Hello,

We sell small flying toys from our own web shop. We want a pocket quadcopter with folding arms, for beginners in living rooms and calm gardens, and plan 200,000 a year. It travels in a padded mailer. Most of our returns are a broken arm, a dead motor or propellers put on the wrong corners. So an arm must take a 20 N push at the motor against either end of its travel, and the toy must survive a 1.5 m fall onto a hard floor. We'd like to post single spares that an owner fits with a small screwdriver.

Folded, with its blades laid in, it goes into a tray of 65 x 65 x 35 mm. In flight it may fill a 110 mm square, turning blades included. Keep it under 30 g. It should hover for 6 minutes on one 3.7 V cell, at no more than 7.4 W.

It must hold its height when the stick is let go, flip on command, show which end is the front, and cut its motors when a blade is blocked. It answers to our 2.4 GHz transmitter. It charges within an hour from our 5 V lead, which has a two-pin plug of 1.25 mm pitch. People will plug it in straight after a flight or on a cold porch, and that mustn't harm the cell. The cell has to be out of reach without a tool, and the toy must pass EN 71 and IEC 62115.

The maker is a plastics moulder with an assembly line. His moulds open in one straight line, without side slides, and nobody on the line solders. We sell at $25, so we need it at $7 ex works, without transmitter and lead.

Regards

---

**Four rotors in a 65 mm tray**

At the 30 g limit each rotor carries 7.5 g in hover. Flips need a good deal more, so I look for about 12 g, or 0.12 N, from each rotor and aim at 25 g in all.

Fixed arms lose at once: their 41 mm propellers must stand 41 mm apart, so even with the blades turned to 45 degrees they span 41 + 29 = 70 mm, and the tray has 65. Arms that fold upward would need a latch against the thrust. On an upright hinge the thrust acts along the pivot and can't fold the arm. Folding the arms in pairs along the flanks fails too. The hinges stand 32.8 mm apart, and two arms of 16.6 mm turned toward each other would overlap. So all four arms turn in the same sense, and each side of the body gets one motor pod.

With hinges 23.2 mm from the centre, arms of 16.6 mm and 104 degrees of fold, the toy packs into about 58 mm square with its blades along the sides. Open, the rotors stand 56.3 mm apart and sweep 56.3 + 41 = 97 mm.

The dome limits the propeller. At 41 mm across, the tip passes 1.6 mm from its bevelled edge. A 48 mm propeller on the same arm would reach to 15.8 mm from the centre, at a height where the dome's radius is 16.5 mm. A 30 mm propeller fits easily, but ideal hover power for a given thrust goes with 1/diameter, so it would ask 37% more.

The price decides the motors. Brushless ones would each need a three-phase driver, so I take brushed coreless motors, 6 x 15 mm, with the propeller straight on the shaft and the motor's own sleeves as bearings. They run at 50,000 rpm unloaded and stall at 1.2 mN m. At the 0.5 mN m that I expect at full throttle, speed is 50,000 x (1 - 0.5/1.2) = 29,000 rpm. I estimate 12 g of thrust there, or 48 g against 25 g of weight.

**A hinge that takes a push and clicks**

The 20 N push at the motor is 20 x 16.6 = 332 N mm at the hinge. Two shoulders on the arm's barrel land on one buttress of the body, open on one face and folded on the other. The contact lies about 4.9 mm from the axis, so it carries 67 N over 0.75 x 3.9 mm, or 23 MPa. ABS yields at around 40.

A half-open arm would spoil the trim, so the open position needs more than friction. A moulded leaf in the hinge climbs a cam in the barrel and drops down a 45 degree ramp at each end. Open, it stands 0.55 mm up its ramp, and I count on 0.36 mm after play and moulding error. At an estimated 2.9 N/mm that gives just over 1 N, and on a lever of 2.4 mm it holds with 2.5 mN m. A stalled motor pushes back with 1.2. How much is left after weeks open, as ABS creeps, is to be tested. I expect the leaf to let go at about 8 mN m, or 0.5 N at the motor, so a blow in the folding sense folds the arm.

The corner screw must not clamp the arm, or the hinge would depend on how hard it is driven. It pulls a post of the upper frame down onto the body's lug, and the barrel keeps 0.2 mm of end play between the lugs. The motor leads run inside the arm, round the post and out through a slot in the barrel. Opening the arm draws 5 mm from a slack bight under the board.

**Shells from straight-opening moulds**

At this volume every plastic piece is injection moulded. Without slides, each opening in a wall has to run out to an edge. The ways for switch lever, charging plug and motor leads are open at the top of the body's wall, and the lamp and air slits at the top of the frame's.

A closed hollow arm would need a core pulled sideways, so I split it level, 16.4 mm above the ground. A loop on the lower half snaps over a 0.4 mm barb on the upper. Its legs, 0.65 mm thick and about 4 mm long, see 1.5 x 0.65 x 0.4 / 4² = 2.4% strain. That and the crashes decide for nylon 6 in arms and propellers. Body, frame, dome and belly cover are ABS, with walls of about 1 mm.

Three ribs in the pod grip the 6.0 mm can at 5.9 mm, and a lip over its top keeps it in.

**Cell and electronics**

I expect 2 A in hover. A 200 mAh pouch cell, 22 x 17 x 9 mm with its protection board, gives 0.2 x 60 / 2 = 6.0 minutes, but only if it is emptied. A 300 mAh cell on the same footprint would be about 13.5 mm thick, and there are 11.2 mm between the foam tape and the board. I keep the low body, but 200 mAh is too little for the six minutes.

The cell goes in from below, behind a cover with two screws. Air reaches it through two slots beside the bay, where a straight pin passes beside or above the pouch.

One round board, 34.6 mm across, lies over the cell. A barometer under open-cell foam serves the height hold. A quarter wave at 2.4 GHz is 31 mm, so the aerial is a wire curled under the dome. The charger gives 0.3 A, which takes 44 minutes for the 222 mAh needed, plus the tail of the charge. A thermistor over the cell lets it charge only from 2 to 45 °C. The controller watches the motor current and cuts all four when one rotor is blocked. Two lamps at the nose and one at the tail shine through a single clear ring of SAN. Three loose lenses would be three pieces to place by hand instead of one.

**Assembly and spares**

Since nobody solders, the board comes complete with sockets and aerial, and motors and cell come with keyed plugs.

1. Stand each motor in a lower arm half, lay its leads and snap the upper half on: one dot for red and blue leads, two for white and black.
2. Set the arms in the body, screw the board down and press the motor plugs in from above.
3. Join light guide, dome and frame with two screws, lower them on, like dots together, and drive the four corner screws.
4. Plug in the cell, close the belly and press on the propellers.

For a new arm the owner opens the belly, unplugs the cell, takes out four corner screws, turns the blades clear of the lugs and lifts the top off. The motor plugs then lie open. One dot marks the corners, arms and blades of clockwise rotors, two dots the others.

Dots only warn, and on equal shafts either propeller would fit any corner. So the clockwise motors are ordered with 1 mm shafts, the others with 0.8 mm. Three flats in each hub grip its own shaft with 0.06 mm of squeeze. In a clockwise hub they leave 0.94 mm, which slips on the thin shaft. In the other they leave 0.74 mm, and the thick shaft would have to force them 0.26 mm apart. The price is two kinds of motor and of spare arm.

**Against the brief**

Two changes called for below aren't in the model yet: it still has the 200 mAh cell and the rounded upper corners in the switch lever's way.

- Tray: met, about 58 x 58 x 30.4 mm with the blades along the sides, against 65 x 65 x 35.
- Flying square: met, 97 mm against 110.
- Padded mailer: not shown; the packed toy has to be pressed and dropped in it.
- Mass: 25 g by estimate, to be weighed.
- Hover time: missed in practice. Six minutes empties the cell, and with a tenth kept back it's 5.4. Before release the cell must grow to 2 x 6 / 60 / 0.9 = 0.222 Ah, about 10 mm thick on the same footprint; whether the 1.2 mm left under the board is enough for a swollen pouch and the thermistor is to be checked. Its extra 0.6 g has to be saved elsewhere, since hover power has no margin, and the air slots checked again for a pin that could reach the taller pouch.
- Hover power: 2 A x 3.7 V = 7.4 W, with no margin; to be tested.
- 20 N push: the stop faces hold at both ends. Barrel, collar, post and the wall behind the buttress are to be tested.
- 1.5 m fall: to be tested. A blow against the folding sense runs into the stop, and the leaf can't help there. The fall brings 0.025 x 9.81 x 1.5 = 0.37 J, and the stop faces yield at about 20 x 40 / 23 = 35 N on the motor, so the share that reaches them must be worked out before release.
- Spares by screwdriver: the screws and the access allow it. Freeing the latched motor plugs with its tip is to be tested.
- Swapped propellers: met on the thin shafts, where a clockwise propeller has 0.14 mm of play and won't hold. Whether the other kind can be pushed on a thick shaft is to be tried with force, as nylon gives. Against a spare arm on the wrong corner there are only the dots.
- Height hold, flips, blocked-blade cut and transmitter link: to be tested.
- Front shown: met, by two lamps and a raised nib.
- Charging: 44 minutes and a guessed 5 for the tail make 49, to be timed from a hot cell too, which must first cool to 45 °C. The socket has the plug's pitch; the plug's make and polarity are to be asked of the buyer. The thermistor is there to guard the cell, but whether it reads the pouch across the gap under the board has to be measured.
- Cell behind a tool: met. EN 71 and IEC 62115: to be tested.
- No soldering on the line: met. No slides: met but for the switch lever's way, which narrows by 0.2 mm a side at the wall's top and has to spring off the steel. Its upper corners must be squared.
- $7: not costed; parts, moulds and labour must be priced before release. Brushed motors, direct drive, straight-opening moulds and a single board serve it.

design.py (build123d, millimetres) builds the pieces and their assembly, and ends with product, the parts list, where each made piece names the folder of its shop programs. Part 1 of 2:

FILE: design.py
"""Foldable mini quadcopter, drawn folded. The nose points to -y; heights are taken from the feet."""

import math

from build123d import *


# Axes. Corner 1 is front left; the others follow anticlockwise, seen from above.
HINGE_R = 23.2  # centre to fold hinge
ARM = 16.6  # fold hinge to rotor
FOLD = 104  # from the diagonal to the folded stop
CORNERS = (225, 315, 45, 135)
BLADES = (17, 86, 2, 73)

DRAFT = 1
WALL = 0.9  # ABS shells
PLAY = 0.1  # a side, between mouldings
LEAD_IN = 0.3

# Dome
DOME_TOP, DOME_R = 30.4, 30
DOME_WALL = 1
RIM_R, RIM_Z, RIM_EDGE = 19, 22.3, 23.4
BROW_R, BROW_Z = 17.7, 24.8  # inner edge of the rim's bevel
RIM_ROUND = 0.4  # on both edges of that bevel
DOME_BOSS_X, DOME_BOSS_Z = 11.8, 21.5

# Frame
FRAME_R, FRAME_IN, FRAME_Z = 18.8, 17.65, 18.4
NOSE_Z, NOSE_TOP, NOSE_TIP = 12.4, 18, 12  # lower edge; widths at the skirt and at that edge
NOSE_LEAN = 0.11  # draft on both faces of the skirt
EYE_ANGLE, EYE_W, EYE_H = 16.5, 4.8, 0.8  # lamp slits under the rim, each side of the nose
LAMPS = (270 - EYE_ANGLE, 270 + EYE_ANGLE, 90)  # the third is the tail's
VENT_W, VENT_H = 13, 0.4  # slits in the flanks, which let the barometer breathe
NIB = (2, 0.8, 0.8)  # marks the front
GUSSET_W, GUSSET_L, GUSSET_H = 1.8, 1.6, 1.1
TAB_W = 4.4  # under the dome's bosses
DOT_D, DOT_H, DOT_PITCH = 0.9, 0.15, 1.6  # one dot on the lugs, arms and blades of clockwise rotors, two on the others

# Light guide: a clear ring with a prism over each lamp and a tongue in each slit
GUIDE_R, GUIDE_IN, GUIDE_H = FRAME_IN - PLAY, 16.7, 1
GUIDE_Z = RIM_Z - EYE_H
LAMP_R, PRISM_RISE = 15.8, 0.8

# Body and belly
TUB_R, TUB_TOP = 17.6, 19
FLOOR_Z = 10.6
FLOOR_TOP = FLOOR_Z + WALL
BAND = (17.2, 18.4)  # half axes of the band between the lower lugs
BAY, BAY_CORNER, BAY_Z = (29.2, 23.2), 1.8, 8.3
HATCH = (26.8, 18)  # the cell passes through the floor
BELLY, BELLY_CORNER, BELLY_Z = (28.6, 24.8), 1.5, 6.9
BELLY_WALL, SPIGOT_H = 1, 0.7
COVER_SCREWS, COVER_BOSS_TOP = [(0, -10.2), (0, 10.2)], 14
SLOT, SLOT_Y = (8, 1), 14.6  # air for the cell, in the floor beside the bay: a pin put through them misses it

# Fold hinge
LUG_R, UPPER_NECK = 5.15, 7.5
LOWER_NECK = 2 * LUG_R  # carries the stop's load
LOWER_LUG_TOP, UPPER_LUG_Z = 12.2, 20.3
BARREL_R, BARREL_IN = 4.3, 3.45
CUP_R = 4.4  # the barrel's ends lie in cups of the lugs
CUP_TOP = RIM_Z - WALL
END_PLAY = 0.2
BARREL_Z, BARREL_TOP = FLOOR_TOP + END_PLAY / 2, CUP_TOP - END_PLAY / 2
POST_R, POST_LEAN = 1.4, 0.09
SEAT_PLAY = 0.05  # both bearings are open half shells, into which the detent presses the barrel
COLLAR_R, COLLAR_H, COLLAR_ARC = 3.32, 2.3, 200  # lower bearing, inside the barrel; it also seats the post
WEB_R, WEB_FROM, WEB_ARC = POST_R + POST_LEAN + SEAT_PLAY, -8, 182  # upper bearing, on the post and opposite the cam
WAY_FROM, WAY_ARC, WAY_Z, WAY_H = 58, 150, 17.6, 0.8  # slot in the barrel by which the leads leave it
WAY_W = 2.4
NOTCH_Z = WAY_Z - 0.3  # where the leads cross the body's wall
STOP_FROM, STOP_TO, STOP_R = 153, 179, 4.55  # buttress on the body's wall, behind the barrel
SHOULDER_R, SHOULDER_Z, SHOULDER_ARC = 5.3, 12.5, 28  # the barrel's two shoulders land on it, open and folded

# Detent: a tapered leaf on the lower lug, and a cam in the top of the barrel
LEAF_AT = -45
LEAF = [  # height, radii of its back, flank and crest, half widths of its back and crest
    (FLOOR_TOP, 1.8, 2.55, 3.19, 2.05, 0.8),
    (19.2, 2.3, 2.6, 3.11, 1.4, 0.65),
    (19.9, 2.33, 2.5, 3.1, 0.95, 0.36),
    (20.5, 2.38, 2.5, 3.09, 0.93, 0.35),
    (21, 2.43, 2.5, 2.75, 0.8, 0.3),
]
LEAF_FILLET = 0.4  # at its root
CAM_R, CAM_Z = 2.38, 20.2  # land that the leaf climbs between the two clicks
CAM_RAMP = 45
PRELOAD = 0.55  # open, the leaf still stands this far up its ramp, with the barrel on its axis
PRELOAD_FOLDED = 0.12  # folded, it only takes up the play, so that it can't creep in store

# Arm
SEAM, SEAM_BEVEL = 16.4, 0.1  # the halves meet in a fine groove
ARM_WALL = 0.75  # nylon
BEAM_ROOT, BEAM_TIP = 3.4, 2.9  # radii on the hinge's and the rotor's axis
BEAM_BLEND = 0.5  # into barrel and pod
POD_R, POD_TOP = 3.8, 23.7
CONE_Z, CONE_END, CONE_R = 7.9, 4, 2.45
FOOT_R, FOOT_TIP = 0.85, 0.7
BORE_R, BORE_LEAN, LEDGE_R = 3.11, 0.07, 2.5
GRIP_R, GRIP_W, GRIP_H = 2.95, 0.8, 7  # three ribs grip the 6 mm can
LIP_R = 2.3  # fingers close over the can
WINDOW_W, WINDOW_Z, WINDOW_CORNER = 3, 19.5, 1.1
DUCT_W, DUCT_L, DUCT_Z, DUCT_WALL = 2.6, 5, 6.2, 0.65
LOOP_W, LOOP_GAP, LOOP_T, LOOP_CORNER = 3.8, 2.5, 0.65, 0.6
LOOP_Z, LOOP_ROOT, LOOP_KNEE, LOOP_BAR, LOOP_TOP = 12.9, 14, 15, 18.1, 18.9
LOOP_X = ARM + POD_R + 0.2
BARB, BARB_W, BARB_LAND, BARB_Z = 0.4, 1.6, 0.3, LOOP_BAR - 0.15

# Propeller, from the hub's lower face
PROP_Z = 23.8
HUB_R, HUB_H, HUB_ROUND = 1.8, 5.3, 1.1
HUB_NECK_R, HUB_NECK_H = 1.55, 1.3
HUB_ROOM, HUB_PINCH, HUB_DEPTH = 0.15, 0.06, 3.6  # the bore is wider than the motor's shaft, and three flats in it grip the shaft
BLADE_EDGE = 0.3
BLADE = [  # radius, width, height of its middle, rise to the leading edge, thickness
    (0.8, 2.4, 3, 1.6, 0.8),
    (3, 3.2, 2.75, 1.85, 0.75),
    (6, 4.8, 2.35, 2.1, 0.7),
    (9, 5.9, 2.1, 2.1, 0.7),
    (12, 6.2, 2, 1.9, 0.7),
    (15, 5.7, 1.95, 1.55, 0.65),
    (18, 4.3, 1.95, 1, 0.6),
    (19.7, 2.7, 1.95, 0.6, 0.5),
    (20.5, 1.2, 1.95, 0.25, 0.35),
]

# Coreless motor 6 x 15
MOTOR_D, MOTOR_L, MOTOR_NOSE = 6, 15, 2.2
SHAFT_CW, SHAFT_CCW, SHAFT_OUT = 1, 0.8, 4.5  # two thicknesses, so that a propeller fits only its own kind of motor
MOTOR_Z = CONE_Z + MOTOR_L
LEAD_D = 0.5

# Tapping screws 1.4 x 5, pan head with cross recess
SCREW_D, SCREW_L, HEAD_D, HEAD_H = 1.4, 5, 2.7, 1.16
PILOT_D, CLEAR_D, BOSS_R = 1.1, 1.6, 1.4
PILOT_DEPTH = 4.8
SUNK_D = 2.8  # the belly cover's two have countersunk heads

# Flight board, cell and what hangs on them
BOARD_R, BOARD_T, BOARD_Z = 17.3, 0.8, 19.6
BOARD_TOP = BOARD_Z + BOARD_T
NOTCH_X, NOTCH_W = 10.1, 3.6  # room for the dome's screws
BOARD_SCREWS = [(15, -3.9), (-15, 3.9)]
BOARD_PINS = [(4.8, 12.6), (-4.8, -12.6)]
PIN_D, PIN_HOLE, RIB_T = 1, 1.2, 1.2
RISER_R = 16.5  # the motor leads come up here, through notches in the board's edge
MOTOR_SOCKET_R, MOTOR_SOCKET, MOTOR_PITCH = 12.8, (4.3, 4.2, 1.4), 1.2  # JST ACH, on top of the board
MOTOR_PLUG, MOTOR_BARB = (3.7, 2.8, 1.15), 0.35
AERIAL_PAD, AERIAL_HOLE, AERIAL_R = (1, -13.3), 0.6, 9.3
BAROMETER_AT, BAROMETER, FOAM = (6.6, 0), (2.5, 2, 0.95), (4.6, 4.6, 3)
SWITCH_AT, SWITCH, SWITCH_PITCH, SWITCH_HOLE = (-2.6, 12.2), (8.6, 4.5, 4.4), 2, 0.9  # SK12, under the board
SWITCH_LEGS, SWITCH_LEG_HOLE = 8.2, 1.5  # the legs of its frame take the finger's push
LEVER, LEVER_TRAVEL = (2, 4, 1.5), 2
SOCKET_AT, SOCKET, SOCKET_BACK = (-11, -5.8), (4.25, 5.5, 3.5), 1.05  # for a PicoBlade plug, which passes between the left pod and hinge, folded or open
SOCKET_PITCH, SOCKET_HOLE = 1.25, 0.5
CELL_SOCKET_AT, CELL_SOCKET, SHROUD = (-11.6, 4.6), (3, 6.2, 6), 0.5  # BT2.0, hanging from the board toward the hatch, beside the cell
CELL_PITCH, CELL_PIN, CELL_HOLE = 2, 1, 1.2
PLUG_NOSE, PLUG_GRIP = 4.4, 4.4  # inside the socket and out of it
CELL_X, CELL, CELL_END, CELL_LEAD_D = 2.9, (20, 17, 9), 2, 1  # the pouch, and what its protection board adds to the length
CELL_PAD, FOAM_CORNER = (13, 14, 0.5), 0.8
BELLY_TOP = BELLY_Z + BELLY_WALL
CELL_Z = BELLY_TOP + CELL_PAD[2]

ON_FLOOR = (Align.CENTER, Align.CENTER, Align.MIN)
HANGING = (Align.CENTER, Align.CENTER, Align.MAX)
FROM_BELOW = Rot(180, 0, 0)


def lean(height):
    """What the draft takes over that height."""
    return height * math.tan(math.radians(DRAFT))


def polar(r, angle, y=0):
    a = math.radians(angle)
    return (r * math.cos(a) - y * math.sin(a), r * math.sin(a) + y * math.cos(a))


def radial_place(r, angle, z=0):
    """At that radius and height, with x pointing outward."""
    return Pos(*polar(r, angle), z) * Rot(0, 0, angle)


def upright(points, angle=0, x=0):
    """An outline of (radius, height) in the upright plane at that angle, about the axis at x."""
    with BuildSketch(Plane((x, 0, 0), polar(1, angle) + (0,), polar(1, angle - 90) + (0,))) as outline:
        Polygon(*points, align=None)
    return outline.sketch


def band(r0, r1, z0, z1, angle=0):
    return upright([(r0, z0), (r1, z0), (r1, z1), (r0, z1)], angle)


def sector(r0, r1, start, arc, z):
    """A level piece of a ring."""
    with BuildSketch(Plane.XY.offset(z)) as outline:
        Polygon((0, 0), polar(2 * r1, start), polar(2 * r1, start + arc), align=None)
        Circle(r1, mode=Mode.INTERSECT)
        Circle(r0, mode=Mode.SUBTRACT)
    return outline.sketch


def level_edges(builder, z):
    """The edges that lie at that height, shortest first."""
    return builder.edges().filter_by(Plane.XY).filter_by_position(Axis.Z, z - 0.001, z + 0.001).sort_by(SortBy.LENGTH)


def dome_outline(inset=0, floor=RIM_Z):
    """Half section of the dome, or of the room that lies that far inside it."""
    radius, centre = DOME_R - inset, DOME_TOP - DOME_R
    brow = BROW_Z - inset
    foot = math.sqrt(radius**2 - (brow - centre) ** 2)
    with BuildSketch(Plane.XZ) as outline:
        with BuildLine():
            Polyline((0, centre + radius), (0, floor), (RIM_R - inset, floor), (RIM_R - inset - lean(RIM_EDGE - RIM_Z), RIM_EDGE - inset / 2), (BROW_R - inset / 3, brow), (foot, brow))
            RadiusArc((foot, brow), (0, centre + radius), -radius)
        make_face()
    return outline.sketch


def make_dome():
    with BuildPart() as dome:
        revolve(dome_outline(), Axis.Z)
        revolve(dome_outline(DOME_WALL), Axis.Z, mode=Mode.SUBTRACT)
        with Locations((0, 0, DOME_BOSS_Z)), GridLocations(2 * DOME_BOSS_X, 0, 2, 1):
            Cone(BOSS_R, BOSS_R + lean(7), 7, align=ON_FLOOR)
        revolve(dome_outline(floor=DOME_BOSS_Z), Axis.Z, mode=Mode.INTERSECT)
        fillet([level_edges(dome, z)[-1] for z in (RIM_EDGE, BROW_Z)], RIM_ROUND)
        with Locations(Pos(0, 0, DOME_BOSS_Z) * FROM_BELOW), GridLocations(2 * DOME_BOSS_X, 0, 2, 1):
            CounterSinkHole(PILOT_D / 2, PILOT_D / 2 + 0.15, PILOT_DEPTH, 60)
    return dome.part


def lug_outline(z, wall_r, neck):
    """A lug about its hinge, with the neck that reaches back into the round wall."""
    with BuildSketch(Plane.XY.offset(z)) as outline:
        Rectangle(HINGE_R, neck, align=(Align.MAX, Align.CENTER))
        Circle(LUG_R)
        with Locations((-HINGE_R, 0)):
            Circle(wall_r - WALL / 2, mode=Mode.SUBTRACT)
    return outline.sketch


def dots(corner):
    """How many dots mark that corner's lug, arm and propeller."""
    return CORNERS.index(corner) % 2 + 1


def upper_lug():
    with BuildPart() as lug:
        extrude(lug_outline(UPPER_LUG_Z, FRAME_R, UPPER_NECK), RIM_Z - UPPER_LUG_Z)
        fillet([level_edges(lug, z)[-1] for z in (UPPER_LUG_Z, RIM_Z)], 0.3)
        revolve(upright([(0, UPPER_LUG_Z), (CUP_R + 0.15, UPPER_LUG_Z), (CUP_R, UPPER_LUG_Z + 0.15), (CUP_R, CUP_TOP), (0, CUP_TOP)]), Axis.Z, mode=Mode.SUBTRACT)
        # The screw seats on this post, so that it can't clamp the arm. It is cored to the lug, which would sink otherwise.
        revolve(upright([(0, FLOOR_TOP), (POST_R, FLOOR_TOP), (POST_R + POST_LEAN, CUP_TOP), (0, CUP_TOP)]), Axis.Z)
        fillet(level_edges(lug, CUP_TOP)[0], 0.3)
        pilot = PILOT_D / 2
        revolve(upright([(0, FLOOR_TOP), (pilot + 0.15, FLOOR_TOP), (pilot, FLOOR_TOP + LEAD_IN), (pilot, FLOOR_TOP + PILOT_DEPTH), (pilot - 0.05, CUP_TOP), (0, CUP_TOP)]), Axis.Z, mode=Mode.SUBTRACT)
        rim = RIM_R + PLAY - HINGE_R  # four gussets centre the dome
        extrude(upright([(rim, RIM_Z), (rim + GUSSET_L, RIM_Z), (rim + 0.3, RIM_Z + GUSSET_H), (rim, RIM_Z + GUSSET_H)]), GUSSET_W / 2, both=True)
    return lug.part


def socket_place():
    return Pos(*SOCKET_AT, BOARD_Z) * Rot(0, 0, 90)


def wall_openings():
    """Ways through both walls: at the tail for the switch's lever, on the left for the charging plug."""
    with BuildPart() as openings:
        with Locations((*SWITCH_AT, TUB_TOP + PLAY)):
            Box(LEVER[0] + LEVER_TRAVEL + 1, TUB_R, LEVER[2] + 1.5, align=(Align.CENTER, Align.MIN, Align.MAX))
        with Locations(socket_place() * Pos(0, 0, -SOCKET[2] / 2)):
            Box(SOCKET[0] + 0.4, TUB_R, SOCKET[2] + 0.4, align=(Align.CENTER, Align.MIN, Align.CENTER))
        fillet(openings.edges().filter_by(lambda edge: edge.length > TUB_R - 1), 0.5)
    return openings.part


def make_frame():
    with BuildPart() as frame:
        revolve(upright([(FRAME_IN + NOSE_LEAN, NOSE_Z), (FRAME_R - NOSE_LEAN, NOSE_Z), (FRAME_R, DOME_BOSS_Z), (FRAME_R, RIM_Z), (FRAME_IN, RIM_Z), (FRAME_IN, DOME_BOSS_Z)]), Axis.Z)
        with BuildPart(mode=Mode.SUBTRACT):
            with Locations((0, 0, FRAME_Z)):
                Cylinder(RIM_R + 1, FRAME_Z, align=HANGING)
            extrude(upright([(-NOSE_TIP / 2, NOSE_Z), (NOSE_TIP / 2, NOSE_Z), (NOSE_TOP / 2, FRAME_Z), (-NOSE_TOP / 2, FRAME_Z)]), RIM_R, dir=(0, -1, 0), mode=Mode.SUBTRACT)
        with PolarLocations(HINGE_R, 4, CORNERS[0]):
            with Locations((0, 0, CUP_TOP)):
                Cylinder(STOP_R, CUP_TOP, align=HANGING, mode=Mode.SUBTRACT)  # room for the barrel
            add(upper_lug())
        with BuildSketch(Plane.XY.offset(DOME_BOSS_Z)):
            with PolarLocations(FRAME_R, 2):
                SlotCenterToCenter(2 * (FRAME_R - DOME_BOSS_X), TAB_W)
            Circle(FRAME_R - WALL / 2, mode=Mode.INTERSECT)
            with GridLocations(2 * DOME_BOSS_X, 0, 2, 1):
                Circle(CLEAR_D / 2, mode=Mode.SUBTRACT)
        extrude(amount=-WALL)
        with Locations((0, 0, RIM_Z)):
            with Locations(*[radial_place(FRAME_R, angle) for angle in LAMPS]):
                Box(6 * WALL, EYE_W, EYE_H, align=HANGING, mode=Mode.SUBTRACT)
            Box(2 * RIM_R, VENT_W, VENT_H, align=HANGING, mode=Mode.SUBTRACT)
        with Locations((0, -FRAME_R, RIM_Z)):
            Box(*NIB, align=HANGING)
        for corner in CORNERS:
            with Locations(Pos(0, 0, RIM_Z) * hinge_place(corner)), GridLocations(0, DOT_PITCH, 1, dots(corner)):
                Cone(DOT_D / 2 - DOT_H, DOT_D / 2, DOT_H, align=HANGING, mode=Mode.SUBTRACT)
        add(wall_openings(), mode=Mode.SUBTRACT)
    return frame.part


def make_light_guide():
    """A prism's slope turns its lamp's light outward. The tongue's frosted end stands out of the wall and shines all round, downward too."""
    top, back = GUIDE_Z + GUIDE_H, LAMP_R - PRISM_RISE / 2
    with BuildPart() as guide:
        revolve(band(GUIDE_IN, GUIDE_R, GUIDE_Z, top), Axis.Z)
        for angle in LAMPS:
            extrude(upright([(back, GUIDE_Z), (RIM_R, GUIDE_Z), (RIM_R, RIM_Z), (GUIDE_R, RIM_Z), (GUIDE_IN + 0.3, top), (back + PRISM_RISE, top), (back, top - PRISM_RISE)], angle), EYE_W / 2 - PLAY, both=True)
        Cylinder(RIM_R, top, align=ON_FLOOR, mode=Mode.INTERSECT)
    return guide.part


def leaf_section(z, back, flank, crest, side, nose):
    with BuildSketch(Plane.XY.offset(z).rotated((0, 0, LEAF_AT))) as outline:
        Polygon((back, -side), (flank, -side), (crest, -nose), (crest, nose), (flank, side), (back, side), align=None)
    return outline.sketch


def buttress_outline():
    with BuildSketch(Plane.XY.offset(SEAM)) as outline:
        add(sector(STOP_R, 2 * STOP_R, STOP_FROM, STOP_TO - STOP_FROM, 0))
        with Locations((-HINGE_R, 0)):
            Circle(TUB_R - WALL / 2, mode=Mode.SUBTRACT)
    return outline.sketch


def lower_lug():
    with BuildPart() as lug:
        extrude(lug_outline(FLOOR_Z, TUB_R, LOWER_NECK), LOWER_LUG_TOP - FLOOR_Z)
        for z in (FLOOR_Z, LOWER_LUG_TOP):
            fillet(level_edges(lug, z).sort_by(Axis.X)[1:], 0.3)
        revolve(band(0, CUP_R, FLOOR_TOP, LOWER_LUG_TOP), Axis.Z, mode=Mode.SUBTRACT)  # for the barrel's end
        loft([leaf_section(*row) for row in LEAF], ruled=True)
        fillet(level_edges(lug, FLOOR_TOP).filter_by(GeomType.LINE), LEAF_FILLET)
        seat, top = POST_R + SEAT_PLAY, FLOOR_TOP + COLLAR_H
        collar = [(seat, FLOOR_TOP), (COLLAR_R, FLOOR_TOP), (COLLAR_R, top - LEAD_IN), (COLLAR_R - LEAD_IN, top), (seat + LEAD_IN, top), (seat, top - LEAD_IN)]
        revolve(upright(collar, LEAF_AT + 180 - COLLAR_ARC / 2), Axis.Z, COLLAR_ARC)
        extrude(buttress_outline(), SEAM - LOWER_LUG_TOP, dir=(0, 0, -1), taper=-DRAFT)
        extrude(buttress_outline(), NOTCH_Z - SEAM, dir=(0, 0, 1), taper=DRAFT)
        Cylinder(CLEAR_D / 2, FLOOR_TOP, align=ON_FLOOR, mode=Mode.SUBTRACT)
    return lug.part


def make_body():
    with BuildPart() as body:
        height = TUB_TOP - FLOOR_TOP
        revolve(upright([(0, FLOOR_Z), (TUB_R, FLOOR_Z), (TUB_R, FLOOR_TOP), (TUB_R - lean(height), TUB_TOP), (0, TUB_TOP)]), Axis.Z)
        with BuildSketch(Plane.XY.offset(FLOOR_Z)):
            Ellipse(*BAND)
        extrude(amount=LOWER_LUG_TOP - FLOOR_Z)
        inside = TUB_R - WALL - lean(height)
        revolve(upright([(0, FLOOR_TOP), (inside - lean(height), FLOOR_TOP), (inside, TUB_TOP), (0, TUB_TOP)]), Axis.Z, mode=Mode.SUBTRACT)
        fillet(min(level_edges(body, FLOOR_TOP), key=lambda edge: edge.radius), 0.3)
        with PolarLocations(HINGE_R, 4, CORNERS[0]):
            add(lower_lug())
        # Cell bay
        with BuildSketch(Plane.XY.offset(BAY_Z)):
            RectangleRounded(*BAY, BAY_CORNER)
            RectangleRounded(BAY[0] - 2 * WALL, BAY[1] - 2 * WALL, BAY_CORNER - WALL, mode=Mode.SUBTRACT)
        extrude(amount=FLOOR_Z - BAY_Z)
        with BuildSketch(Plane.XY.offset(FLOOR_Z)):
            RectangleRounded(*HATCH, 1)
        extrude(amount=WALL, mode=Mode.SUBTRACT)
        with BuildSketch(Plane.XY.offset(FLOOR_Z)):
            with GridLocations(0, 2 * SLOT_Y, 1, 2):
                SlotOverall(*SLOT)
        extrude(amount=WALL, mode=Mode.SUBTRACT)
        with Locations((0, 0, FLOOR_TOP)), Locations(*COVER_SCREWS):
            Cone(BOSS_R, BOSS_R - lean(COVER_BOSS_TOP - FLOOR_TOP), COVER_BOSS_TOP - FLOOR_TOP, align=ON_FLOOR)
            Cone(BOSS_R - lean(FLOOR_TOP - BAY_Z), BOSS_R, FLOOR_TOP - BAY_Z, align=HANGING)
        with Locations((0, 0, BAY_Z)), Locations(*COVER_SCREWS), Locations(FROM_BELOW):
            CounterSinkHole(PILOT_D / 2, PILOT_D / 2 + 0.15, PILOT_DEPTH, 60)
        # The board lies on two screw bosses and two ribs with pins.
        with BuildSketch(Plane.XY.offset(BOARD_Z)):
            with Locations(*BOARD_SCREWS):
                Circle(BOSS_R)
            with Locations(*BOARD_PINS):
                Rectangle(2 * BOSS_R, RIB_T)
        extrude(amount=FLOOR_TOP - BOARD_Z, taper=-DRAFT)
        with Locations((0, 0, BOARD_Z)):
            with Locations(*BOARD_PINS):
                Cone(PIN_D / 2, PIN_D / 2 - 0.05, BOARD_T + 0.4, align=ON_FLOOR)
            with Locations(*BOARD_SCREWS):
                CounterSinkHole(PILOT_D / 2, PILOT_D / 2 + 0.15, PILOT_DEPTH, 60)
        with Locations((0, 0, NOTCH_Z)), PolarLocations(TUB_R, 4, CORNERS[0]):
            Box(4 * WALL, WAY_W, height, align=ON_FLOOR, mode=Mode.SUBTRACT)  # motor leads
        add(wall_openings(), mode=Mode.SUBTRACT)
    return body.part


def make_belly():
    room = (BAY[0] - 2 * (WALL + PLAY), BAY[1] - 2 * (WALL + PLAY))
    with BuildPart() as belly:
        with BuildSketch(Plane.XY.offset(BELLY_Z)):
            RectangleRounded(*BELLY, BELLY_CORNER)
        extrude(amount=BAY_Z - BELLY_Z)
        fillet(belly.edges().group_by(Axis.Z)[0], 0.4)
        fillet(belly.edges().group_by(Axis.Z)[-1], 0.2)
        with BuildSketch(Plane.XY.offset(BAY_Z)):  # a spigot along each long wall of the bay; the ends are left to the cell
            RectangleRounded(*room, BAY_CORNER - WALL)
            Rectangle(BAY[0], room[1] - 2 * BELLY_WALL, mode=Mode.SUBTRACT)
            Rectangle(2 * BOSS_R + 1, BAY[1], mode=Mode.SUBTRACT)
        extrude(amount=SPIGOT_H, taper=3)
        with BuildSketch(Plane.XY.offset(BELLY_TOP)):
            RectangleRounded(*HATCH, 1)
        extrude(amount=BAY_Z, mode=Mode.SUBTRACT)
        fillet(level_edges(belly, BELLY_TOP), 0.3)
        with Locations((0, 0, BELLY_Z)), Locations(*COVER_SCREWS), Locations(FROM_BELOW):
            CounterSinkHole(CLEAR_D / 2, SUNK_D / 2, counter_sink_angle=90)
    return belly.part


def beam_outline(inset=0):
    """Half section of the tapered beam, about its own axis."""
    return upright([(0, SEAM), (ARM, SEAM), (ARM, SEAM + BEAM_TIP - inset), (0, SEAM + BEAM_ROOT - inset)])


def barrel_outline(end, inside=False):
    """From the seam to one end: the barrel, or the room in it."""
    r = BARREL_IN if inside else BARREL_R
    return upright([(0, SEAM), (r, SEAM), (r - lean(abs(end - SEAM)), end), (0, end)])


def arm_root(end, pod):
    """Barrel, hollow beam and solid pod of the arm half that reaches from the seam to that height."""
    axis, pod_axis, way = Axis((0, 0, SEAM), (1, 0, 0)), Axis((ARM, 0, 0), (0, 0, 1)), math.copysign(1, end - SEAM)
    with BuildPart() as root:
        revolve(beam_outline(), axis)
        split(bisect_by=Plane((0, 0, SEAM), z_dir=(0, 0, way)))
        revolve(barrel_outline(end), Axis.Z)
        revolve(pod, pod_axis)
        fillet(root.edges().filter_by(GeomType.BSPLINE), BEAM_BLEND)
        chamfer(level_edges(root, SEAM), SEAM_BEVEL)
        with BuildPart(mode=Mode.SUBTRACT):
            revolve(beam_outline(ARM_WALL), axis)
            revolve(barrel_outline(end), Axis.Z, mode=Mode.SUBTRACT)
            revolve(pod, pod_axis, mode=Mode.SUBTRACT)
        revolve(barrel_outline(end, inside=True), Axis.Z, mode=Mode.SUBTRACT)
        chamfer(level_edges(root, end)[-1], 0.1)
        if way < 0:  # leads the barrel on to its collar, and clears the leaf's root
            chamfer(level_edges(root, end)[0], LEAD_IN)
        with Locations((BARREL_R, 0, SEAM)):
            Box(BARREL_R, WAY_W, WAY_W, mode=Mode.SUBTRACT)  # leads, from the beam into the barrel
    return root.part


def lower_pod_room():
    floor = CONE_END + ARM_WALL
    return upright([(0, SEAM), (BORE_R + 0.15, SEAM), (BORE_R, SEAM - LEAD_IN), (BORE_R - BORE_LEAN, CONE_Z), (LEDGE_R + 0.1, CONE_Z), (LEDGE_R, CONE_Z - 1), (CONE_R - ARM_WALL + 0.2, floor), (0, floor)], x=ARM)


def grip_rib():
    top, wall = CONE_Z + GRIP_H, BORE_R + 0.1
    with BuildPart() as rib:
        extrude(upright([(GRIP_R, CONE_Z), (wall, CONE_Z), (wall, top + 1), (GRIP_R, top)]), GRIP_W / 2, both=True)
    return rib.part


def duct_room():
    """The leads dip under the can and rise beside it."""
    back = ARM - DUCT_L + DUCT_WALL
    with BuildPart() as room:
        extrude(upright([(ARM, SEAM), (back - 1, SEAM), (back - 1, SEAM - 1.5), (back, SEAM - 3), (back + 0.1, CONE_Z - 0.6), (ARM - 3.2, DUCT_Z + DUCT_WALL), (ARM - 2.2, DUCT_Z), (ARM, DUCT_Z)]), DUCT_W / 2 - DUCT_WALL, both=True)
    return room.part


def make_lower_arm():
    axis = Axis((ARM, 0, 0), (0, 0, 1))
    with BuildPart() as arm:
        add(arm_root(BARREL_Z, upright([(0, 0), (FOOT_TIP, 0), (FOOT_R, CONE_END), (CONE_R, CONE_END), (POD_R - lean(SEAM - CONE_Z), CONE_Z), (POD_R, SEAM), (0, SEAM)], x=ARM)))
        fillet(arm.edges().group_by(Axis.Z)[0], FOOT_TIP - 0.15)
        fillet(level_edges(arm, CONE_END), 0.25)
        with BuildSketch(Plane.XY.offset(DUCT_Z)):
            with Locations((ARM - DUCT_L / 2, 0)):
                RectangleRounded(DUCT_L, DUCT_W - 0.1, 0.3)
        extrude(amount=SEAM - BEAM_TIP + ARM_WALL - DUCT_Z, taper=-DRAFT)
        # Loop that snaps over the upper half's barb: a bar on two legs, which stand off the pod and bend
        out, pod = LOOP_X + LOOP_T, ARM + BORE_R
        with BuildPart():
            extrude(upright([(pod, LOOP_Z), (out, LOOP_KNEE), (out, LOOP_TOP - 0.2), (out - 0.2, LOOP_TOP), (LOOP_X + 0.2, LOOP_TOP), (LOOP_X, LOOP_TOP - 0.4), (LOOP_X, LOOP_KNEE + 0.2), (pod, LOOP_ROOT)]), LOOP_W / 2, both=True)
            with Locations((LOOP_X, 0, LOOP_BAR)):
                Box(6 * LOOP_T, LOOP_GAP, LOOP_BAR, align=HANGING, mode=Mode.SUBTRACT)
            with BuildSketch(Plane.YZ):
                RectangleRounded(LOOP_W, LOOP_TOP, LOOP_CORNER, align=(Align.CENTER, Align.MIN))
            extrude(amount=2 * ARM, mode=Mode.INTERSECT)
        revolve(lower_pod_room(), axis, mode=Mode.SUBTRACT)
        with Locations((ARM, 0, 0)), PolarLocations(0, 3):
            add(grip_rib())
        add(duct_room(), mode=Mode.SUBTRACT)
        revolve(band(BARREL_IN, BARREL_R, SEAM - 2 * SEAM_BEVEL, WAY_Z, WAY_FROM), Axis.Z, WAY_ARC)  # keys into the upper half, without play
        open_shoulder, folded_shoulder = (sector(BARREL_IN + 0.3, SHOULDER_R, start, SHOULDER_ARC, SEAM) for start in (STOP_TO, STOP_FROM - FOLD - SHOULDER_ARC))
        extrude(open_shoulder, WAY_Z - SEAM, dir=(0, 0, 1), taper=DRAFT)
        for shoulder in (open_shoulder, folded_shoulder):
            extrude(shoulder, SEAM - SHOULDER_Z, dir=(0, 0, -1), taper=DRAFT)
    return arm.part


def upper_pod_room():
    under_lip = MOTOR_Z + 2 * PLAY
    return upright([(0, SEAM), (BORE_R + 0.15, SEAM), (BORE_R, SEAM + LEAD_IN), (BORE_R - BORE_LEAN, under_lip), (0, under_lip)], x=ARM)


def cam_outline():
    """The land between the two clicks. The leaf's crest runs down a ramp at each end and draws the arm to its stop."""
    _, _, _, crest, _, nose = LEAF[2]  # where the leaf enters the cam
    folded, opened = (polar(crest - bend, -CAM_RAMP, nose)[0] for bend in (PRELOAD_FOLDED, PRELOAD))  # from the axis to each ramp
    ends = [(LEAF_AT - FOLD, 1, folded), (LEAF_AT, -1, opened)]
    toes, heels = ([polar(r, angle + way * (CAM_RAMP - math.degrees(math.acos(ramp / r)))) for angle, way, ramp in ends] for r in (CAM_R, BARREL_IN + 0.2))
    with BuildSketch(Plane.XY.offset(CAM_Z)) as outline:
        with BuildLine():
            ThreePointArc(toes[0], polar(CAM_R, LEAF_AT - FOLD / 2), toes[1])
            Line(toes[1], heels[1])
            ThreePointArc(heels[1], polar(BARREL_IN + 0.2, LEAF_AT - FOLD / 2), heels[0])
            Line(heels[0], toes[0])
        make_face()
    return outline.sketch


def upper_arm_body(marks):
    """The upper half of an arm, with so many dots on top of the beam."""
    axis = Axis((ARM, 0, 0), (0, 0, 1))
    with BuildPart() as arm:
        add(arm_root(BARREL_TOP, upright([(0, SEAM), (POD_R, SEAM), (POD_R - lean(POD_TOP - SEAM), POD_TOP), (LIP_R, POD_TOP), (LIP_R, MOTOR_Z), (0, MOTOR_Z)], x=ARM)))
        fillet(arm.edges().group_by(Axis.Z)[-1].sort_by(SortBy.LENGTH)[-1], 0.25)
        pod = ARM + BORE_R + 0.2
        extrude(upright([(pod, SEAM), (LOOP_X - 0.15, SEAM), (LOOP_X + BARB, BARB_Z - BARB_LAND), (LOOP_X + BARB, BARB_Z), (pod, BARB_Z)]), BARB_W / 2, both=True)
        revolve(upper_pod_room(), axis, mode=Mode.SUBTRACT)
        # Four windows cool the can and leave four fingers over it.
        for angle in (45, 135):
            with BuildSketch(Plane((ARM, 0, WINDOW_Z), polar(1, angle + 90) + (0,), polar(1, angle) + (0,))) as window:
                Trapezoid(WINDOW_W - 0.1, POD_TOP - WINDOW_Z + 1, 91, align=(Align.CENTER, Align.MIN))
                fillet(window.vertices().group_by(Axis.Y)[0], WINDOW_CORNER)
            extrude(amount=POD_R + 0.2, both=True, mode=Mode.SUBTRACT)
        with Locations((ARM - POD_R, 0, SEAM)):
            Box(POD_R, DUCT_W - 2 * DUCT_WALL, WAY_W, mode=Mode.SUBTRACT)  # leads
        revolve(band(BARREL_IN - 0.2, BARREL_R + 0.2, SEAM, WAY_Z + WAY_H, WAY_FROM), Axis.Z, WAY_ARC, mode=Mode.SUBTRACT)
        extrude(cam_outline(), BARREL_TOP - CAM_Z, dir=(0, 0, 1))
        wall = BARREL_IN + 0.2
        revolve(upright([(WEB_R, CAM_Z), (wall, CAM_Z), (wall, BARREL_TOP), (WEB_R + LEAD_IN, BARREL_TOP), (WEB_R, BARREL_TOP - LEAD_IN)], WEB_FROM), Axis.Z, WEB_ARC)
        with Locations((ARM / 2, 0, SEAM + BEAM_TIP)), GridLocations(DOT_PITCH, 0, marks, 1):
            Cone(DOT_D / 2, DOT_D / 2 - DOT_H, (BEAM_ROOT - BEAM_TIP) / 2 + DOT_H, align=ON_FLOOR)
    return arm.part


def make_upper_arm_cw():
    return upper_arm_body(dots(CORNERS[0]))


def make_upper_arm_ccw():
    return upper_arm_body(dots(CORNERS[1]))


def blade_section(r, width, middle, rise, thick):
    """Flat below and arched above; the leading edge is the high one, at +y."""
    edge = BLADE_EDGE / 2
    lead, trail = (width / 2, middle + rise / 2), (-width / 2, middle - rise / 2)
    with BuildSketch(Plane.YZ.offset(r)) as section:
        with BuildLine():
            Polyline((lead[0], lead[1] + edge), (lead[0], lead[1] - edge), (trail[0], trail[1] - edge), (trail[0], trail[1] + edge))
            Spline((trail[0], trail[1] + edge), (0, middle + thick - edge), (lead[0], lead[1] + edge))
        make_face()
    return section.sketch


def propeller_body(marks, shaft_d):
    """An anticlockwise propeller for that shaft, with so many dots on top of each blade."""
    bore, grip = shaft_d + HUB_ROOM, shaft_d - HUB_PINCH
    r, _, middle, _, thick = BLADE[3]
    with BuildPart() as blade:
        loft([blade_section(*row) for row in BLADE])
        with Locations((r, 0, middle + thick / 4)), GridLocations(DOT_PITCH, 0, marks, 1):
            Cone(DOT_D / 2, DOT_D / 2 - DOT_H, thick / 2 + 2 * DOT_H, align=ON_FLOOR)
    with BuildPart() as propeller:
        revolve(upright([(0, 0), (HUB_NECK_R, 0), (HUB_NECK_R, HUB_NECK_H - 0.3), (HUB_R, HUB_NECK_H), (HUB_R, HUB_H), (0, HUB_H)]), Axis.Z)
        fillet(propeller.edges().group_by(Axis.Z)[-1], HUB_ROUND)
        with PolarLocations(0, 2, 90):
            add(blade.part)
        with BuildSketch():
            Circle(bore / 2)
            RegularPolygon(grip / 2, 3, major_radius=False, rotation=90, mode=Mode.INTERSECT)
        extrude(amount=HUB_DEPTH, mode=Mode.SUBTRACT)
        Cone(bore / 2 + 0.15, grip / 2 - 0.05, LEAD_IN + 0.1, align=ON_FLOOR, mode=Mode.SUBTRACT)
    return propeller.part


def make_propeller_ccw():
    return propeller_body(dots(CORNERS[1]), SHAFT_CCW)


def make_propeller_cw():
    with BuildPart() as propeller:
        add(propeller_body(dots(CORNERS[0]), SHAFT_CW))
        mirror(about=Plane.YZ, mode=Mode.REPLACE)
    return propeller.part


def switch_pins():
    return [(SWITCH_AT[0] + k * SWITCH_PITCH, SWITCH_AT[1]) for k in (-1, 0, 1)]


def switch_legs():
    return [(SWITCH_AT[0] + way * SWITCH_LEGS / 2, SWITCH_AT[1]) for way in (-1, 1)]


def socket_pins():
    return [(SOCKET_AT[0], SOCKET_AT[1] + way * SOCKET_PITCH / 2) for way in (-1, 1)]


def cell_pins():
    """Minus and plus."""
    return [(CELL_SOCKET_AT[0], CELL_SOCKET_AT[1] + way * CELL_PITCH / 2) for way in (-1, 1)]


def board_outline():
    with BuildSketch() as outline:
        Circle(BOARD_R)
        with PolarLocations(BOARD_R, 2):
            SlotOverall(2 * (BOARD_R - NOTCH_X), NOTCH_W, mode=Mode.SUBTRACT)
        with PolarLocations(BOARD_R, 4, CORNERS[0]):
            RectangleRounded(2 * (BOARD_R - RISER_R + LEAD_D), WAY_W, 0.6, mode=Mode.SUBTRACT)
    return outline.sketch


def make_flight_board():
    holes = [(BOARD_SCREWS, CLEAR_D), (BOARD_PINS, PIN_HOLE), (switch_pins(), SWITCH_HOLE), (switch_legs(), SWITCH_LEG_HOLE)]
    holes += [(socket_pins(), SOCKET_HOLE), (cell_pins(), CELL_HOLE), ([AERIAL_PAD], AERIAL_HOLE)]
    with BuildPart() as board:
        extrude(board_outline(), BOARD_T)
        for places, d in holes:
            with Locations(*places):
                Hole(d / 2)
    return board.part


def foam_piece(length, width, thick):
    with BuildPart() as foam:
        with BuildSketch():
            RectangleRounded(length, width, FOAM_CORNER)
        extrude(amount=thick)
    return foam.part


def make_barometer_foam():
    return foam_piece(*FOAM)


def make_cell_pad():
    return foam_piece(*CELL_PAD)


def make_motor_can(shaft_d):
    with BuildPart() as can:
        Cylinder(MOTOR_D / 2, MOTOR_L, align=HANGING)
        fillet(can.edges().group_by(Axis.Z)[-1], 0.4)
        Cylinder(MOTOR_NOSE / 2, 0.5, align=ON_FLOOR)  # front bearing
        with Locations((0, 0, -MOTOR_L)):
            Cylinder(MOTOR_D / 2 - 0.5, 0.8, mode=Mode.SUBTRACT)  # the brush cap lies inside the rim
        with Locations((0, 0, 0.5)):
            Cylinder(shaft_d / 2 + 0.03, MOTOR_L - 1.5, align=HANGING, mode=Mode.SUBTRACT)
    return can.part


def make_motor_shaft(shaft_d):
    with BuildPart() as shaft:
        with Locations((0, 0, SHAFT_OUT)):
            Cylinder(shaft_d / 2, SHAFT_OUT + MOTOR_L - 3, align=HANGING)
        chamfer(shaft.edges().group_by(Axis.Z)[-1], 0.1)
    return shaft.part


def make_cell():
    length, width, thick = CELL
    with BuildPart() as cell:
        Box(*CELL, align=ON_FLOOR)
        fillet(cell.edges().filter_by(Axis.X), 1.8)
        fillet(cell.faces().sort_by(Axis.X)[0].edges(), 0.7)
        with Locations(((length + CELL_END) / 2, 0, thick / 2)):
            Box(CELL_END, width - 3, thick - 2)  # protection board under tape
    return cell.part


def make_switch_case():
    length, depth, height = SWITCH
    with BuildPart() as case:  # it stands on the board, with its lever toward -y
        with Locations((0, 0, height / 2)):
            Box(length - 0.4, depth, height - 0.4)  # base
            with Locations((0, -0.4, 0)):
                Box(length, depth - 0.8, height)  # steel frame folded round it
            with Locations((0, -depth / 2, 0)):
                Box(LEVER[0] + LEVER_TRAVEL + 0.2, 2, LEVER[2] + 0.2, mode=Mode.SUBTRACT)
        with Locations((0, 0, -1.2)), GridLocations(SWITCH_PITCH, 0, 3, 1):
            Box(0.6, 0.4, 4)
        with Locations((0, 0, -1)), GridLocations(SWITCH_LEGS, 0, 2, 1):
            Box(0.3, 1.1, 4)
    return case.part


def make_switch_lever():
    with BuildPart() as lever:  # drawn at "off"
        with Locations((-LEVER_TRAVEL / 2, 0.95 - SWITCH[1] / 2, SWITCH[2] / 2)):
            Box(LEVER[0], LEVER[1] + 0.95, LEVER[2], align=(Align.CENTER, Align.MAX, Align.CENTER))
    return lever.part


def make_barometer():
    with BuildPart() as barometer:
        Box(*BAROMETER, align=ON_FLOOR)
        with Locations((0.7, 0.5, BAROMETER[2])):
            Hole(0.15, 0.3)  # pressure port
    return barometer.part


def make_charging_socket():
    width, depth, height = SOCKET
    with BuildPart() as socket:
        with Locations((0, depth / 2 - SOCKET_BACK, 0)):
            Box(width, depth, height, align=HANGING)
        with Locations((0, depth - SOCKET_BACK, -height / 2)):
            Box(width - 0.9, 6, height - 1, mode=Mode.SUBTRACT)
        with GridLocations(SOCKET_PITCH, 0, 2, 1):
            Box(0.3, 0.3, BOARD_T + 1.2, align=ON_FLOOR)
            with Locations((0, depth / 2 - 0.4, -height / 2)):
                Box(0.3, 2.4, 0.3)
    return socket.part


def keyed_outline(inset, z):
    """Section of the cell's connector, so far inside its skin. Two cut corners let it mate one way only."""
    with BuildSketch(Plane.XY.offset(z)) as outline:
        Rectangle(CELL_SOCKET[0] - 2 * inset, CELL_SOCKET[1] - 2 * inset)
        chamfer(outline.vertices().group_by(Axis.X)[0], 0.9 - 0.6 * inset)
    return outline.sketch


def make_cell_socket():
    mouth = -CELL_SOCKET[2]
    with BuildPart() as socket:
        extrude(keyed_outline(0, mouth), CELL_SOCKET[2])
        extrude(keyed_outline(SHROUD, mouth), PLUG_NOSE + PLAY, mode=Mode.SUBTRACT)
        chamfer(socket.faces().sort_by(Axis.Z)[0].inner_wires()[0].edges(), 0.2)
        with Locations((0, 0, mouth + 1)), GridLocations(0, CELL_PITCH, 1, 2):
            Cylinder(CELL_PIN / 2, CELL_SOCKET[2] + BOARD_T, align=ON_FLOOR)
    return socket.part


def make_cell_plug():
    mouth = -CELL_SOCKET[2]
    with BuildPart() as plug:
        extrude(keyed_outline(0, mouth), -PLUG_GRIP)
        extrude(keyed_outline(SHROUD + 0.05, mouth), PLUG_NOSE)
        chamfer(plug.edges().group_by(Axis.Z)[-1], 0.2)
        with Locations((0, 0, mouth + PLUG_NOSE)), GridLocations(0, CELL_PITCH, 1, 2):
            CounterSinkHole(CELL_PIN / 2 - 0.01, CELL_PIN / 2 + 0.15, PLUG_NOSE, 90)  # the contacts grip the socket's split pins
        with Locations((0, 0, mouth - 1.6)), GridLocations(0, CELL_SOCKET[1], 1, 2):
            Box(CELL_SOCKET[0], 0.8, 1.2, mode=Mode.SUBTRACT)  # for the fingernails
    return plug.part


def motor_barbs(play=0):
    """The motor plug's two latches, or with play the windows that they catch in."""
    side, catch = MOTOR_PLUG[1] / 2, MOTOR_SOCKET[2] - 0.4 + play
    with BuildSketch(Plane.YZ) as barbs:
        Polygon((side, catch - 0.7 - 2 * play), (side + MOTOR_BARB + play, catch - 0.1 - 10 * play), (side + MOTOR_BARB + play, catch), (side, catch), align=None)
        mirror(about=Plane.YZ)
    return barbs.sketch


def make_motor_socket():
    with BuildPart() as socket:  # open upward for the plug, and toward +x for its leads
        Box(*MOTOR_SOCKET, align=ON_FLOOR)
        with Locations((MOTOR_SOCKET[0] / 2, 0, MOTOR_SOCKET[2])):
            Box(2 * MOTOR_PLUG[0] + 0.1, MOTOR_PLUG[1] + 0.1, MOTOR_PLUG[2], align=HANGING, mode=Mode.SUBTRACT)
        extrude(motor_barbs(0.05), 0.65, both=True, mode=Mode.SUBTRACT)
    return socket.part


def make_motor_plug():
    with BuildPart() as plug:
        with Locations((MOTOR_SOCKET[0] / 2, 0, MOTOR_SOCKET[2])):
            Box(*MOTOR_PLUG, align=(Align.MAX, Align.CENTER, Align.MAX))
        chamfer(plug.edges().group_by(Axis.Z)[0], 0.15)
        extrude(motor_barbs(), 0.6, both=True)
    return plug.part


def make_screw():
    with BuildPart() as screw:
        revolve(upright([(0, -SCREW_L), (0.15, -SCREW_L), (SCREW_D / 2, 0.8 * SCREW_D - SCREW_L), (SCREW_D / 2, 0), (HEAD_D / 2, 0), (HEAD_D / 2, HEAD_H), (0, HEAD_H)]), Axis.Z)
        fillet(screw.edges().group_by(Axis.Z)[-1], 0.5)
        with Locations((0, 0, HEAD_H)), PolarLocations(0, 2, 0, 180):
            Box(1.5, 0.35, 0.7, align=HANGING, mode=Mode.SUBTRACT)  # cross recess
    return screw.part


def make_cover_screw():
    with BuildPart() as screw:
        revolve(upright([(0, -SCREW_L), (0.05, -SCREW_L), (SCREW_D / 2, 1.2 * SCREW_D - SCREW_L), (SCREW_D / 2, (SCREW_D - SUNK_D) / 2), (SUNK_D / 2, 0), (0, 0)]), Axis.Z)
        with PolarLocations(0, 2, 0, 180):
            Box(1.3, 0.35, 0.6, align=HANGING, mode=Mode.SUBTRACT)  # cross recess
    return screw.part


def hinge_place(corner):
    return radial_place(HINGE_R, corner)


def arm_place(corner):
    return hinge_place(corner) * Rot(0, 0, FOLD)


def rotor_place(corner, z):
    return Pos((arm_place(corner) * Pos(ARM, 0, z)).position)


def spot(place, *point):
    return list((place * Pos(*point)).position)


def way_point(body, place, point, heading):
    return [body, spot(place, *point), list(Vector(spot(place, *heading)) - place.position)]


def motor_lead(number, way, colour):
    """Under the can, up the duct, along the beam, round the post and through the barrel's slot. Opening the arm draws 5 mm from the bight under the board,
    from which the lead rises round the board's edge to its plug."""
    corner, y, level = CORNERS[number - 1], way * 0.3, WAY_Z + WAY_H / 2
    arm, on_arm, on_body = f"arm {number}", arm_place(corner), hinge_place(corner)
    riser, round_post = RISER_R - HINGE_R, 2.7 + y
    plug = (MOTOR_SOCKET_R + MOTOR_SOCKET[0] / 2 - HINGE_R, way * MOTOR_PITCH / 2, BOARD_TOP + MOTOR_SOCKET[2] - MOTOR_PLUG[2] / 2)
    return {"d": LEAD_D, "finish": f"{colour} plastic", "through": [
        way_point(arm, on_arm, (ARM - 0.5, y, CONE_Z + 0.4), (0, 0, -1)),
        way_point(arm, on_arm, (ARM - 2.1, y, CONE_Z - 1.2), (-1, 0, 0)),
        way_point(arm, on_arm, (ARM - 3.7, y, CONE_Z + 0.4), (0, 0, 1)),
        way_point(arm, on_arm, (ARM - 3.7, y, SEAM - 2), (0, 0, 1)),
        way_point(arm, on_arm, (ARM - 5.7, y, SEAM), (-1, 0, 0)),
        way_point(arm, on_arm, (BARREL_R + 0.6, y, SEAM + 0.2), (-1, 0, 0.15)),
        way_point(arm, on_arm, (*polar(round_post, 22), SEAM + 0.8), (-0.55, 0.83, 0.2)),
        way_point("body", on_body, (*polar(round_post, 162), level - 0.1), (-0.55, -0.83, 0.3)),
        way_point("body", on_body, (riser + 0.9, y, level), (-1, 0, 0)),
        way_point("body", on_body, (riser - 0.6, y, level - 1.5), (0, 0, -1)),
        way_point("body", on_body, (riser - 2.2, y, level - 3.1), (-1, 0, 0)),
        way_point("body", on_body, (riser - 3.8, y, level - 1.5), (0, 0, 1)),
        way_point("body", on_body, (riser - 1.9, y, level + 0.1), (1, 0, 0.05)),
        way_point("body", on_body, (riser, plug[1], plug[2] - 1.5), (0, 0, 1)),
        way_point("body", on_body, plug, (-1, 0, 0)),
    ]}


def cell_lead(way, colour):
    """A loop in the free end of the bay, long enough to plug it in with the belly cover held beside the hatch."""
    x, bend = CELL_SOCKET_AT[0] + way * 0.6, 3 * CELL_LEAD_D
    low = BOARD_Z - CELL_SOCKET[2] - PLUG_GRIP + 0.6 * CELL_LEAD_D
    high, turn = low + 2 * bend - 0.4, bend + CELL_LEAD_D - HATCH[1] / 2
    return {"d": CELL_LEAD_D, "finish": f"{colour} plastic", "through": [
        ["body", [CELL_X - CELL[0] / 2 - CELL_END, 0.2 - way * 1.2, high], [-1, -0.7, 0]],
        ["body", [x, turn + 1, high], [0, -1, 0]],
        ["body", [x, turn - bend, low + bend - 0.2], [0, 0, -1]],
        ["body", [x, turn, low - 0.4], [0, 1, 0]],
        ["body", [x, CELL_SOCKET_AT[1] - CELL_SOCKET[1] / 2, low], [0, 1, 0]],
    ]}


def aerial():
    """A quarter wave of 31 mm, curled under the dome."""
    level = RIM_Z + 1.7
    arc = [["body", [*polar(AERIAL_R, a), level], [*polar(1, a + 90), 0]] for a in (-50, -5, 40, 85)]
    return {"d": LEAD_D, "finish": "white plastic", "through": [["body", [*AERIAL_PAD, BOARD_TOP], [0, 0, 1]], *arc]}


def leaf_limb(number):
    corner = CORNERS[number - 1]
    place = hinge_place(corner) * Rot(0, 0, LEAF_AT)
    root, back, _, crest, side, _ = LEAF[0]
    ends = spot(place, back - 0.3, -side - 0.3, root + LEAF_FILLET), spot(place, crest + 0.3, side + 0.3, LEAF[-1][0] + 0.1)
    box = [list(map(pick, *ends)) for pick in (min, max)]
    return {"name": f"detent {number}", "of": "Body-1", "box": box, "at": spot(place, (back + crest) / 2, 0, root), "axis": [*polar(1, corner + LEAF_AT - 90), 0], "range": [0, 5.2]}


def of_sense(piece, number):
    """That corner's copy of a piece that comes in two kinds."""
    return f"{piece} {'CW' if number % 2 else 'CCW'}-{(number + 1) // 2}"


def propeller_name(number):
    return of_sense("Propeller", number)


def spin_sense(number):
    return -1 if number % 2 else 1


def blades_in_line(number):
    """The least turn of a rotor that lays its blades along its arm."""
    return spin_sense(number) * ((CORNERS[number - 1] + FOLD - BLADES[number - 1] + 90) % 180 - 90)

if __name__ == "__main__":
    lower_arm, upper_arm_cw, upper_arm_ccw = make_lower_arm(), make_upper_arm_cw(), make_upper_arm_ccw()
    can_cw, can_ccw = make_motor_can(SHAFT_CW), make_motor_can(SHAFT_CCW)
    shaft_cw, shaft_ccw = make_motor_shaft(SHAFT_CW), make_motor_shaft(SHAFT_CCW)
    propeller_cw, propeller_ccw = make_propeller_cw(), make_propeller_ccw()
    screw, cover_screw = make_screw(), make_cover_screw()
    motor_socket, motor_plug = make_motor_socket(), make_motor_plug()
    propellers = [rotor_place(corner, PROP_Z) * Rot(0, 0, blade - 90) for corner, blade in zip(CORNERS, BLADES)]
    assembly = Compound(children=[
        Location() * make_body(),  # Body-1
        Location() * make_frame(),  # Frame-1
        Location() * make_light_guide(),  # Light guide-1
        Location() * make_dome(),  # Dome-1
        Location() * make_belly(),  # Belly cover-1
        *[arm_place(corner) * lower_arm for corner in CORNERS],  # Lower arm
        *[arm_place(corner) * upper_arm_cw for corner in CORNERS[0::2]],  # Upper arm CW
        *[arm_place(corner) * upper_arm_ccw for corner in CORNERS[1::2]],  # Upper arm CCW
        *[rotor_place(corner, MOTOR_Z) * can_cw for corner in CORNERS[0::2]],  # Motor can CW
        *[rotor_place(corner, MOTOR_Z) * can_ccw for corner in CORNERS[1::2]],  # Motor can CCW
        *[rotor_place(corner, MOTOR_Z) * shaft_cw for corner in CORNERS[0::2]],  # Motor shaft CW
        *[rotor_place(corner, MOTOR_Z) * shaft_ccw for corner in CORNERS[1::2]],  # Motor shaft CCW
        *[place * propeller_cw for place in propellers[0::2]],  # Propeller CW
        *[place * propeller_ccw for place in propellers[1::2]],  # Propeller CCW
        Pos(0, 0, BOARD_Z) * make_flight_board(),  # Flight board-1
        Pos(*SWITCH_AT, BOARD_Z) * FROM_BELOW * make_switch_case(),  # Switch case-1
        Pos(*SWITCH_AT, BOARD_Z) * FROM_BELOW * make_switch_lever(),  # Switch lever-1
        socket_place() * make_charging_socket(),  # Charging socket-1
        *[radial_place(MOTOR_SOCKET_R, corner, BOARD_TOP) * motor_socket for corner in CORNERS],  # Motor socket
        *[radial_place(MOTOR_SOCKET_R, corner, BOARD_TOP) * motor_plug for corner in CORNERS],  # Motor plug
        Pos(*BAROMETER_AT, BOARD_TOP) * make_barometer(),  # Barometer-1
        Pos(*BAROMETER_AT, BOARD_TOP) * make_barometer_foam(),  # Barometer foam-1
        Pos(CELL_X, 0, BELLY_TOP) * make_cell_pad(),  # Cell pad-1
        Pos(CELL_X, 0, CELL_Z) * Rot(0, 0, 180) * make_cell(),  # Cell-1
        Pos(*CELL_SOCKET_AT, BOARD_Z) * make_cell_socket(),  # Cell socket-1
        Pos(*CELL_SOCKET_AT, BOARD_Z) * make_cell_plug(),  # Cell plug-1
        *[Pos(*polar(HINGE_R, corner), FLOOR_Z) * FROM_BELOW * screw for corner in CORNERS],  # Screw
        *[Pos(*place, BOARD_TOP) * screw for place in BOARD_SCREWS],  # Screw
        *[Pos(x, 0, DOME_BOSS_Z - WALL) * FROM_BELOW * screw for x in (-DOME_BOSS_X, DOME_BOSS_X)],  # Screw
        *[Pos(*place, BELLY_Z) * FROM_BELOW * cover_screw for place in COVER_SCREWS],  # Cover screw
    ])

    ARMS = (1, 2, 3, 4)
    UP, DOWN = [0, 0, 1], [0, 0, -1]
    opened = {f"fold {n}": FOLD for n in ARMS}
    in_line = {f"spin {n}": blades_in_line(n) for n in ARMS}
    product = {
        "name": "Z201 foldable mini quadcopter",
        "yearly": 200000,
        "pieces": {
            "Body": {"folder": "body", "material": "ABS", "finish": "black plastic"},
            "Frame": {"folder": "frame", "material": "ABS", "finish": "black plastic"},
            "Dome": {"folder": "dome", "material": "ABS", "finish": "black plastic"},
            "Light guide": {"folder": "light_guide", "material": "SAN", "finish": "clear"},
            "Belly cover": {"folder": "belly_cover", "material": "ABS", "finish": "black plastic"},
            "Lower arm": {"folder": "lower_arm", "material": "PA6", "finish": "black plastic"},
            "Upper arm CW": {"folder": "upper_arm_cw", "material": "PA6", "finish": "black plastic"},
            "Upper arm CCW": {"folder": "upper_arm_ccw", "material": "PA6", "finish": "black plastic"},
            "Propeller CW": {"folder": "propeller_cw", "material": "PA6", "finish": "black plastic"},
            "Propeller CCW": {"folder": "propeller_ccw", "material": "PA6", "finish": "black plastic"},
            "Flight board": {"folder": "flight_board", "material": "FR4", "finish": "green"},
            "Barometer foam": {"folder": "barometer_foam", "material": "foam", "finish": "dark grey foam"},
            "Cell pad": {"folder": "cell_pad", "material": "foam", "finish": "white foam"},
            "Motor can CW": {"bought": "coreless motor 6 x 15, shaft 1.0, 3.7 V, 50000 rpm", "material": "steel, nickel plated", "finish": "nickel", "grams": 1.6},
            "Motor can CCW": {"bought": "coreless motor 6 x 15, shaft 0.8, 3.7 V, 50000 rpm", "material": "steel, nickel plated", "finish": "nickel", "grams": 1.6},
            "Motor shaft CW": {"bought": "coreless motor 6 x 15, shaft 1.0, 3.7 V, 50000 rpm", "material": "stainless steel", "finish": "steel", "grams": 0.124},
            "Motor shaft CCW": {"bought": "coreless motor 6 x 15, shaft 0.8, 3.7 V, 50000 rpm", "material": "stainless steel", "finish": "steel", "grams": 0.087},
            "Cell": {"bought": "lithium polymer pouch cell 901720, 9 x 17 x 22 with its protection board (trips at 10 A), 3.7 V, 200 mAh, 30 C, 60 C for 10 s, 2 C charge, with leads", "material": "foil pouch, lithium polymer", "finish": "silver foil", "grams": 5.5},
            "Switch case": {"bought": "slide switch SPDT, 8.6 x 4.4, 2 mm travel, lever 4, right angle", "material": "zinc steel", "finish": "zinc steel", "grams": 0.37},
            "Switch lever": {"bought": "slide switch SPDT, 8.6 x 4.4, 2 mm travel, lever 4, right angle", "material": "pom", "finish": "black plastic", "grams": 0.04},
            "Charging socket": {"bought": "PicoBlade socket 53048-0210, 2 pins, 1.25 mm pitch, right angle, 1 A", "material": "PA6", "finish": "white plastic", "grams": 0.08},
            "Barometer": {"bought": "barometric pressure sensor BMP280, LGA-8, 3 V", "material": "steel lid on laminate", "finish": "steel", "grams": 0.01},
            "Cell socket": {"bought": "BT2.0 socket, 2 pins of 1 mm, upright, keyed, 9 A", "material": "PA6", "finish": "white plastic", "grams": 0.2},
            "Cell plug": {"bought": "BT2.0 plug, keyed, 9 A, soldered at a right angle on the cell's leads", "material": "PA6", "finish": "white plastic", "grams": 0.2},
            "Motor socket": {"bought": "JST ACH socket BM02B-ACHSS, 2 pins, 1.2 mm pitch, mated from above, 2 A", "material": "PA6", "finish": "white plastic", "grams": 0.03},
            "Motor plug": {"bought": "JST ACH plug ACHR-02V-S, keyed, 2 A, crimped on the motor's leads", "material": "PA6", "finish": "white plastic", "grams": 0.02},
            "Screw": {"bought": "TAPPING 1.4x5", "finish": "nickel"},
            "Cover screw": {"bought": "countersunk tapping screw 1.4 x 5, cross recess", "material": "steel", "finish": "blackened steel", "grams": 0.055,
                            "threads": [{"male": True, "d": SCREW_D, "pitch": -0.63, "from": [0, 0, (SCREW_D - SUNK_D) / 2], "to": [0, 0, -SCREW_L]}]},
        },
        "bodies": {
            "body": ["Body-1"],
            **{f"arm {n}": [f"Lower arm-{n}", of_sense("Upper arm", n), of_sense("Motor can", n)] for n in ARMS},
            **{f"rotor {n}": [of_sense("Motor shaft", n), propeller_name(n)] for n in ARMS},
            "lever": ["Switch lever-1"],
        },
        "joins": [
            *[[of_sense("Motor can", n), f"Lower arm-{n}", "press"] for n in ARMS],
            *[[of_sense("Upper arm", n), f"Lower arm-{n}", "snap"] for n in ARMS],
            *[[propeller_name(n), of_sense("Motor shaft", n), "press"] for n in ARMS],
            ["Switch case-1", "Flight board-1", "solder"],
            ["Charging socket-1", "Flight board-1", "solder"],
            ["Cell socket-1", "Flight board-1", "solder"],
            ["Cell plug-1", "Cell socket-1", "press"],
            *[[f"Motor socket-{n}", "Flight board-1", "solder"] for n in ARMS],
            *[[f"Motor plug-{n}", f"Motor socket-{n}", "snap"] for n in ARMS],
            ["Barometer-1", "Flight board-1", "solder"],
            ["Barometer foam-1", "Flight board-1", "glue"],
            ["Cell pad-1", "Belly cover-1", "glue"],
            ["Cell-1", "Cell pad-1", "glue"],
        ],
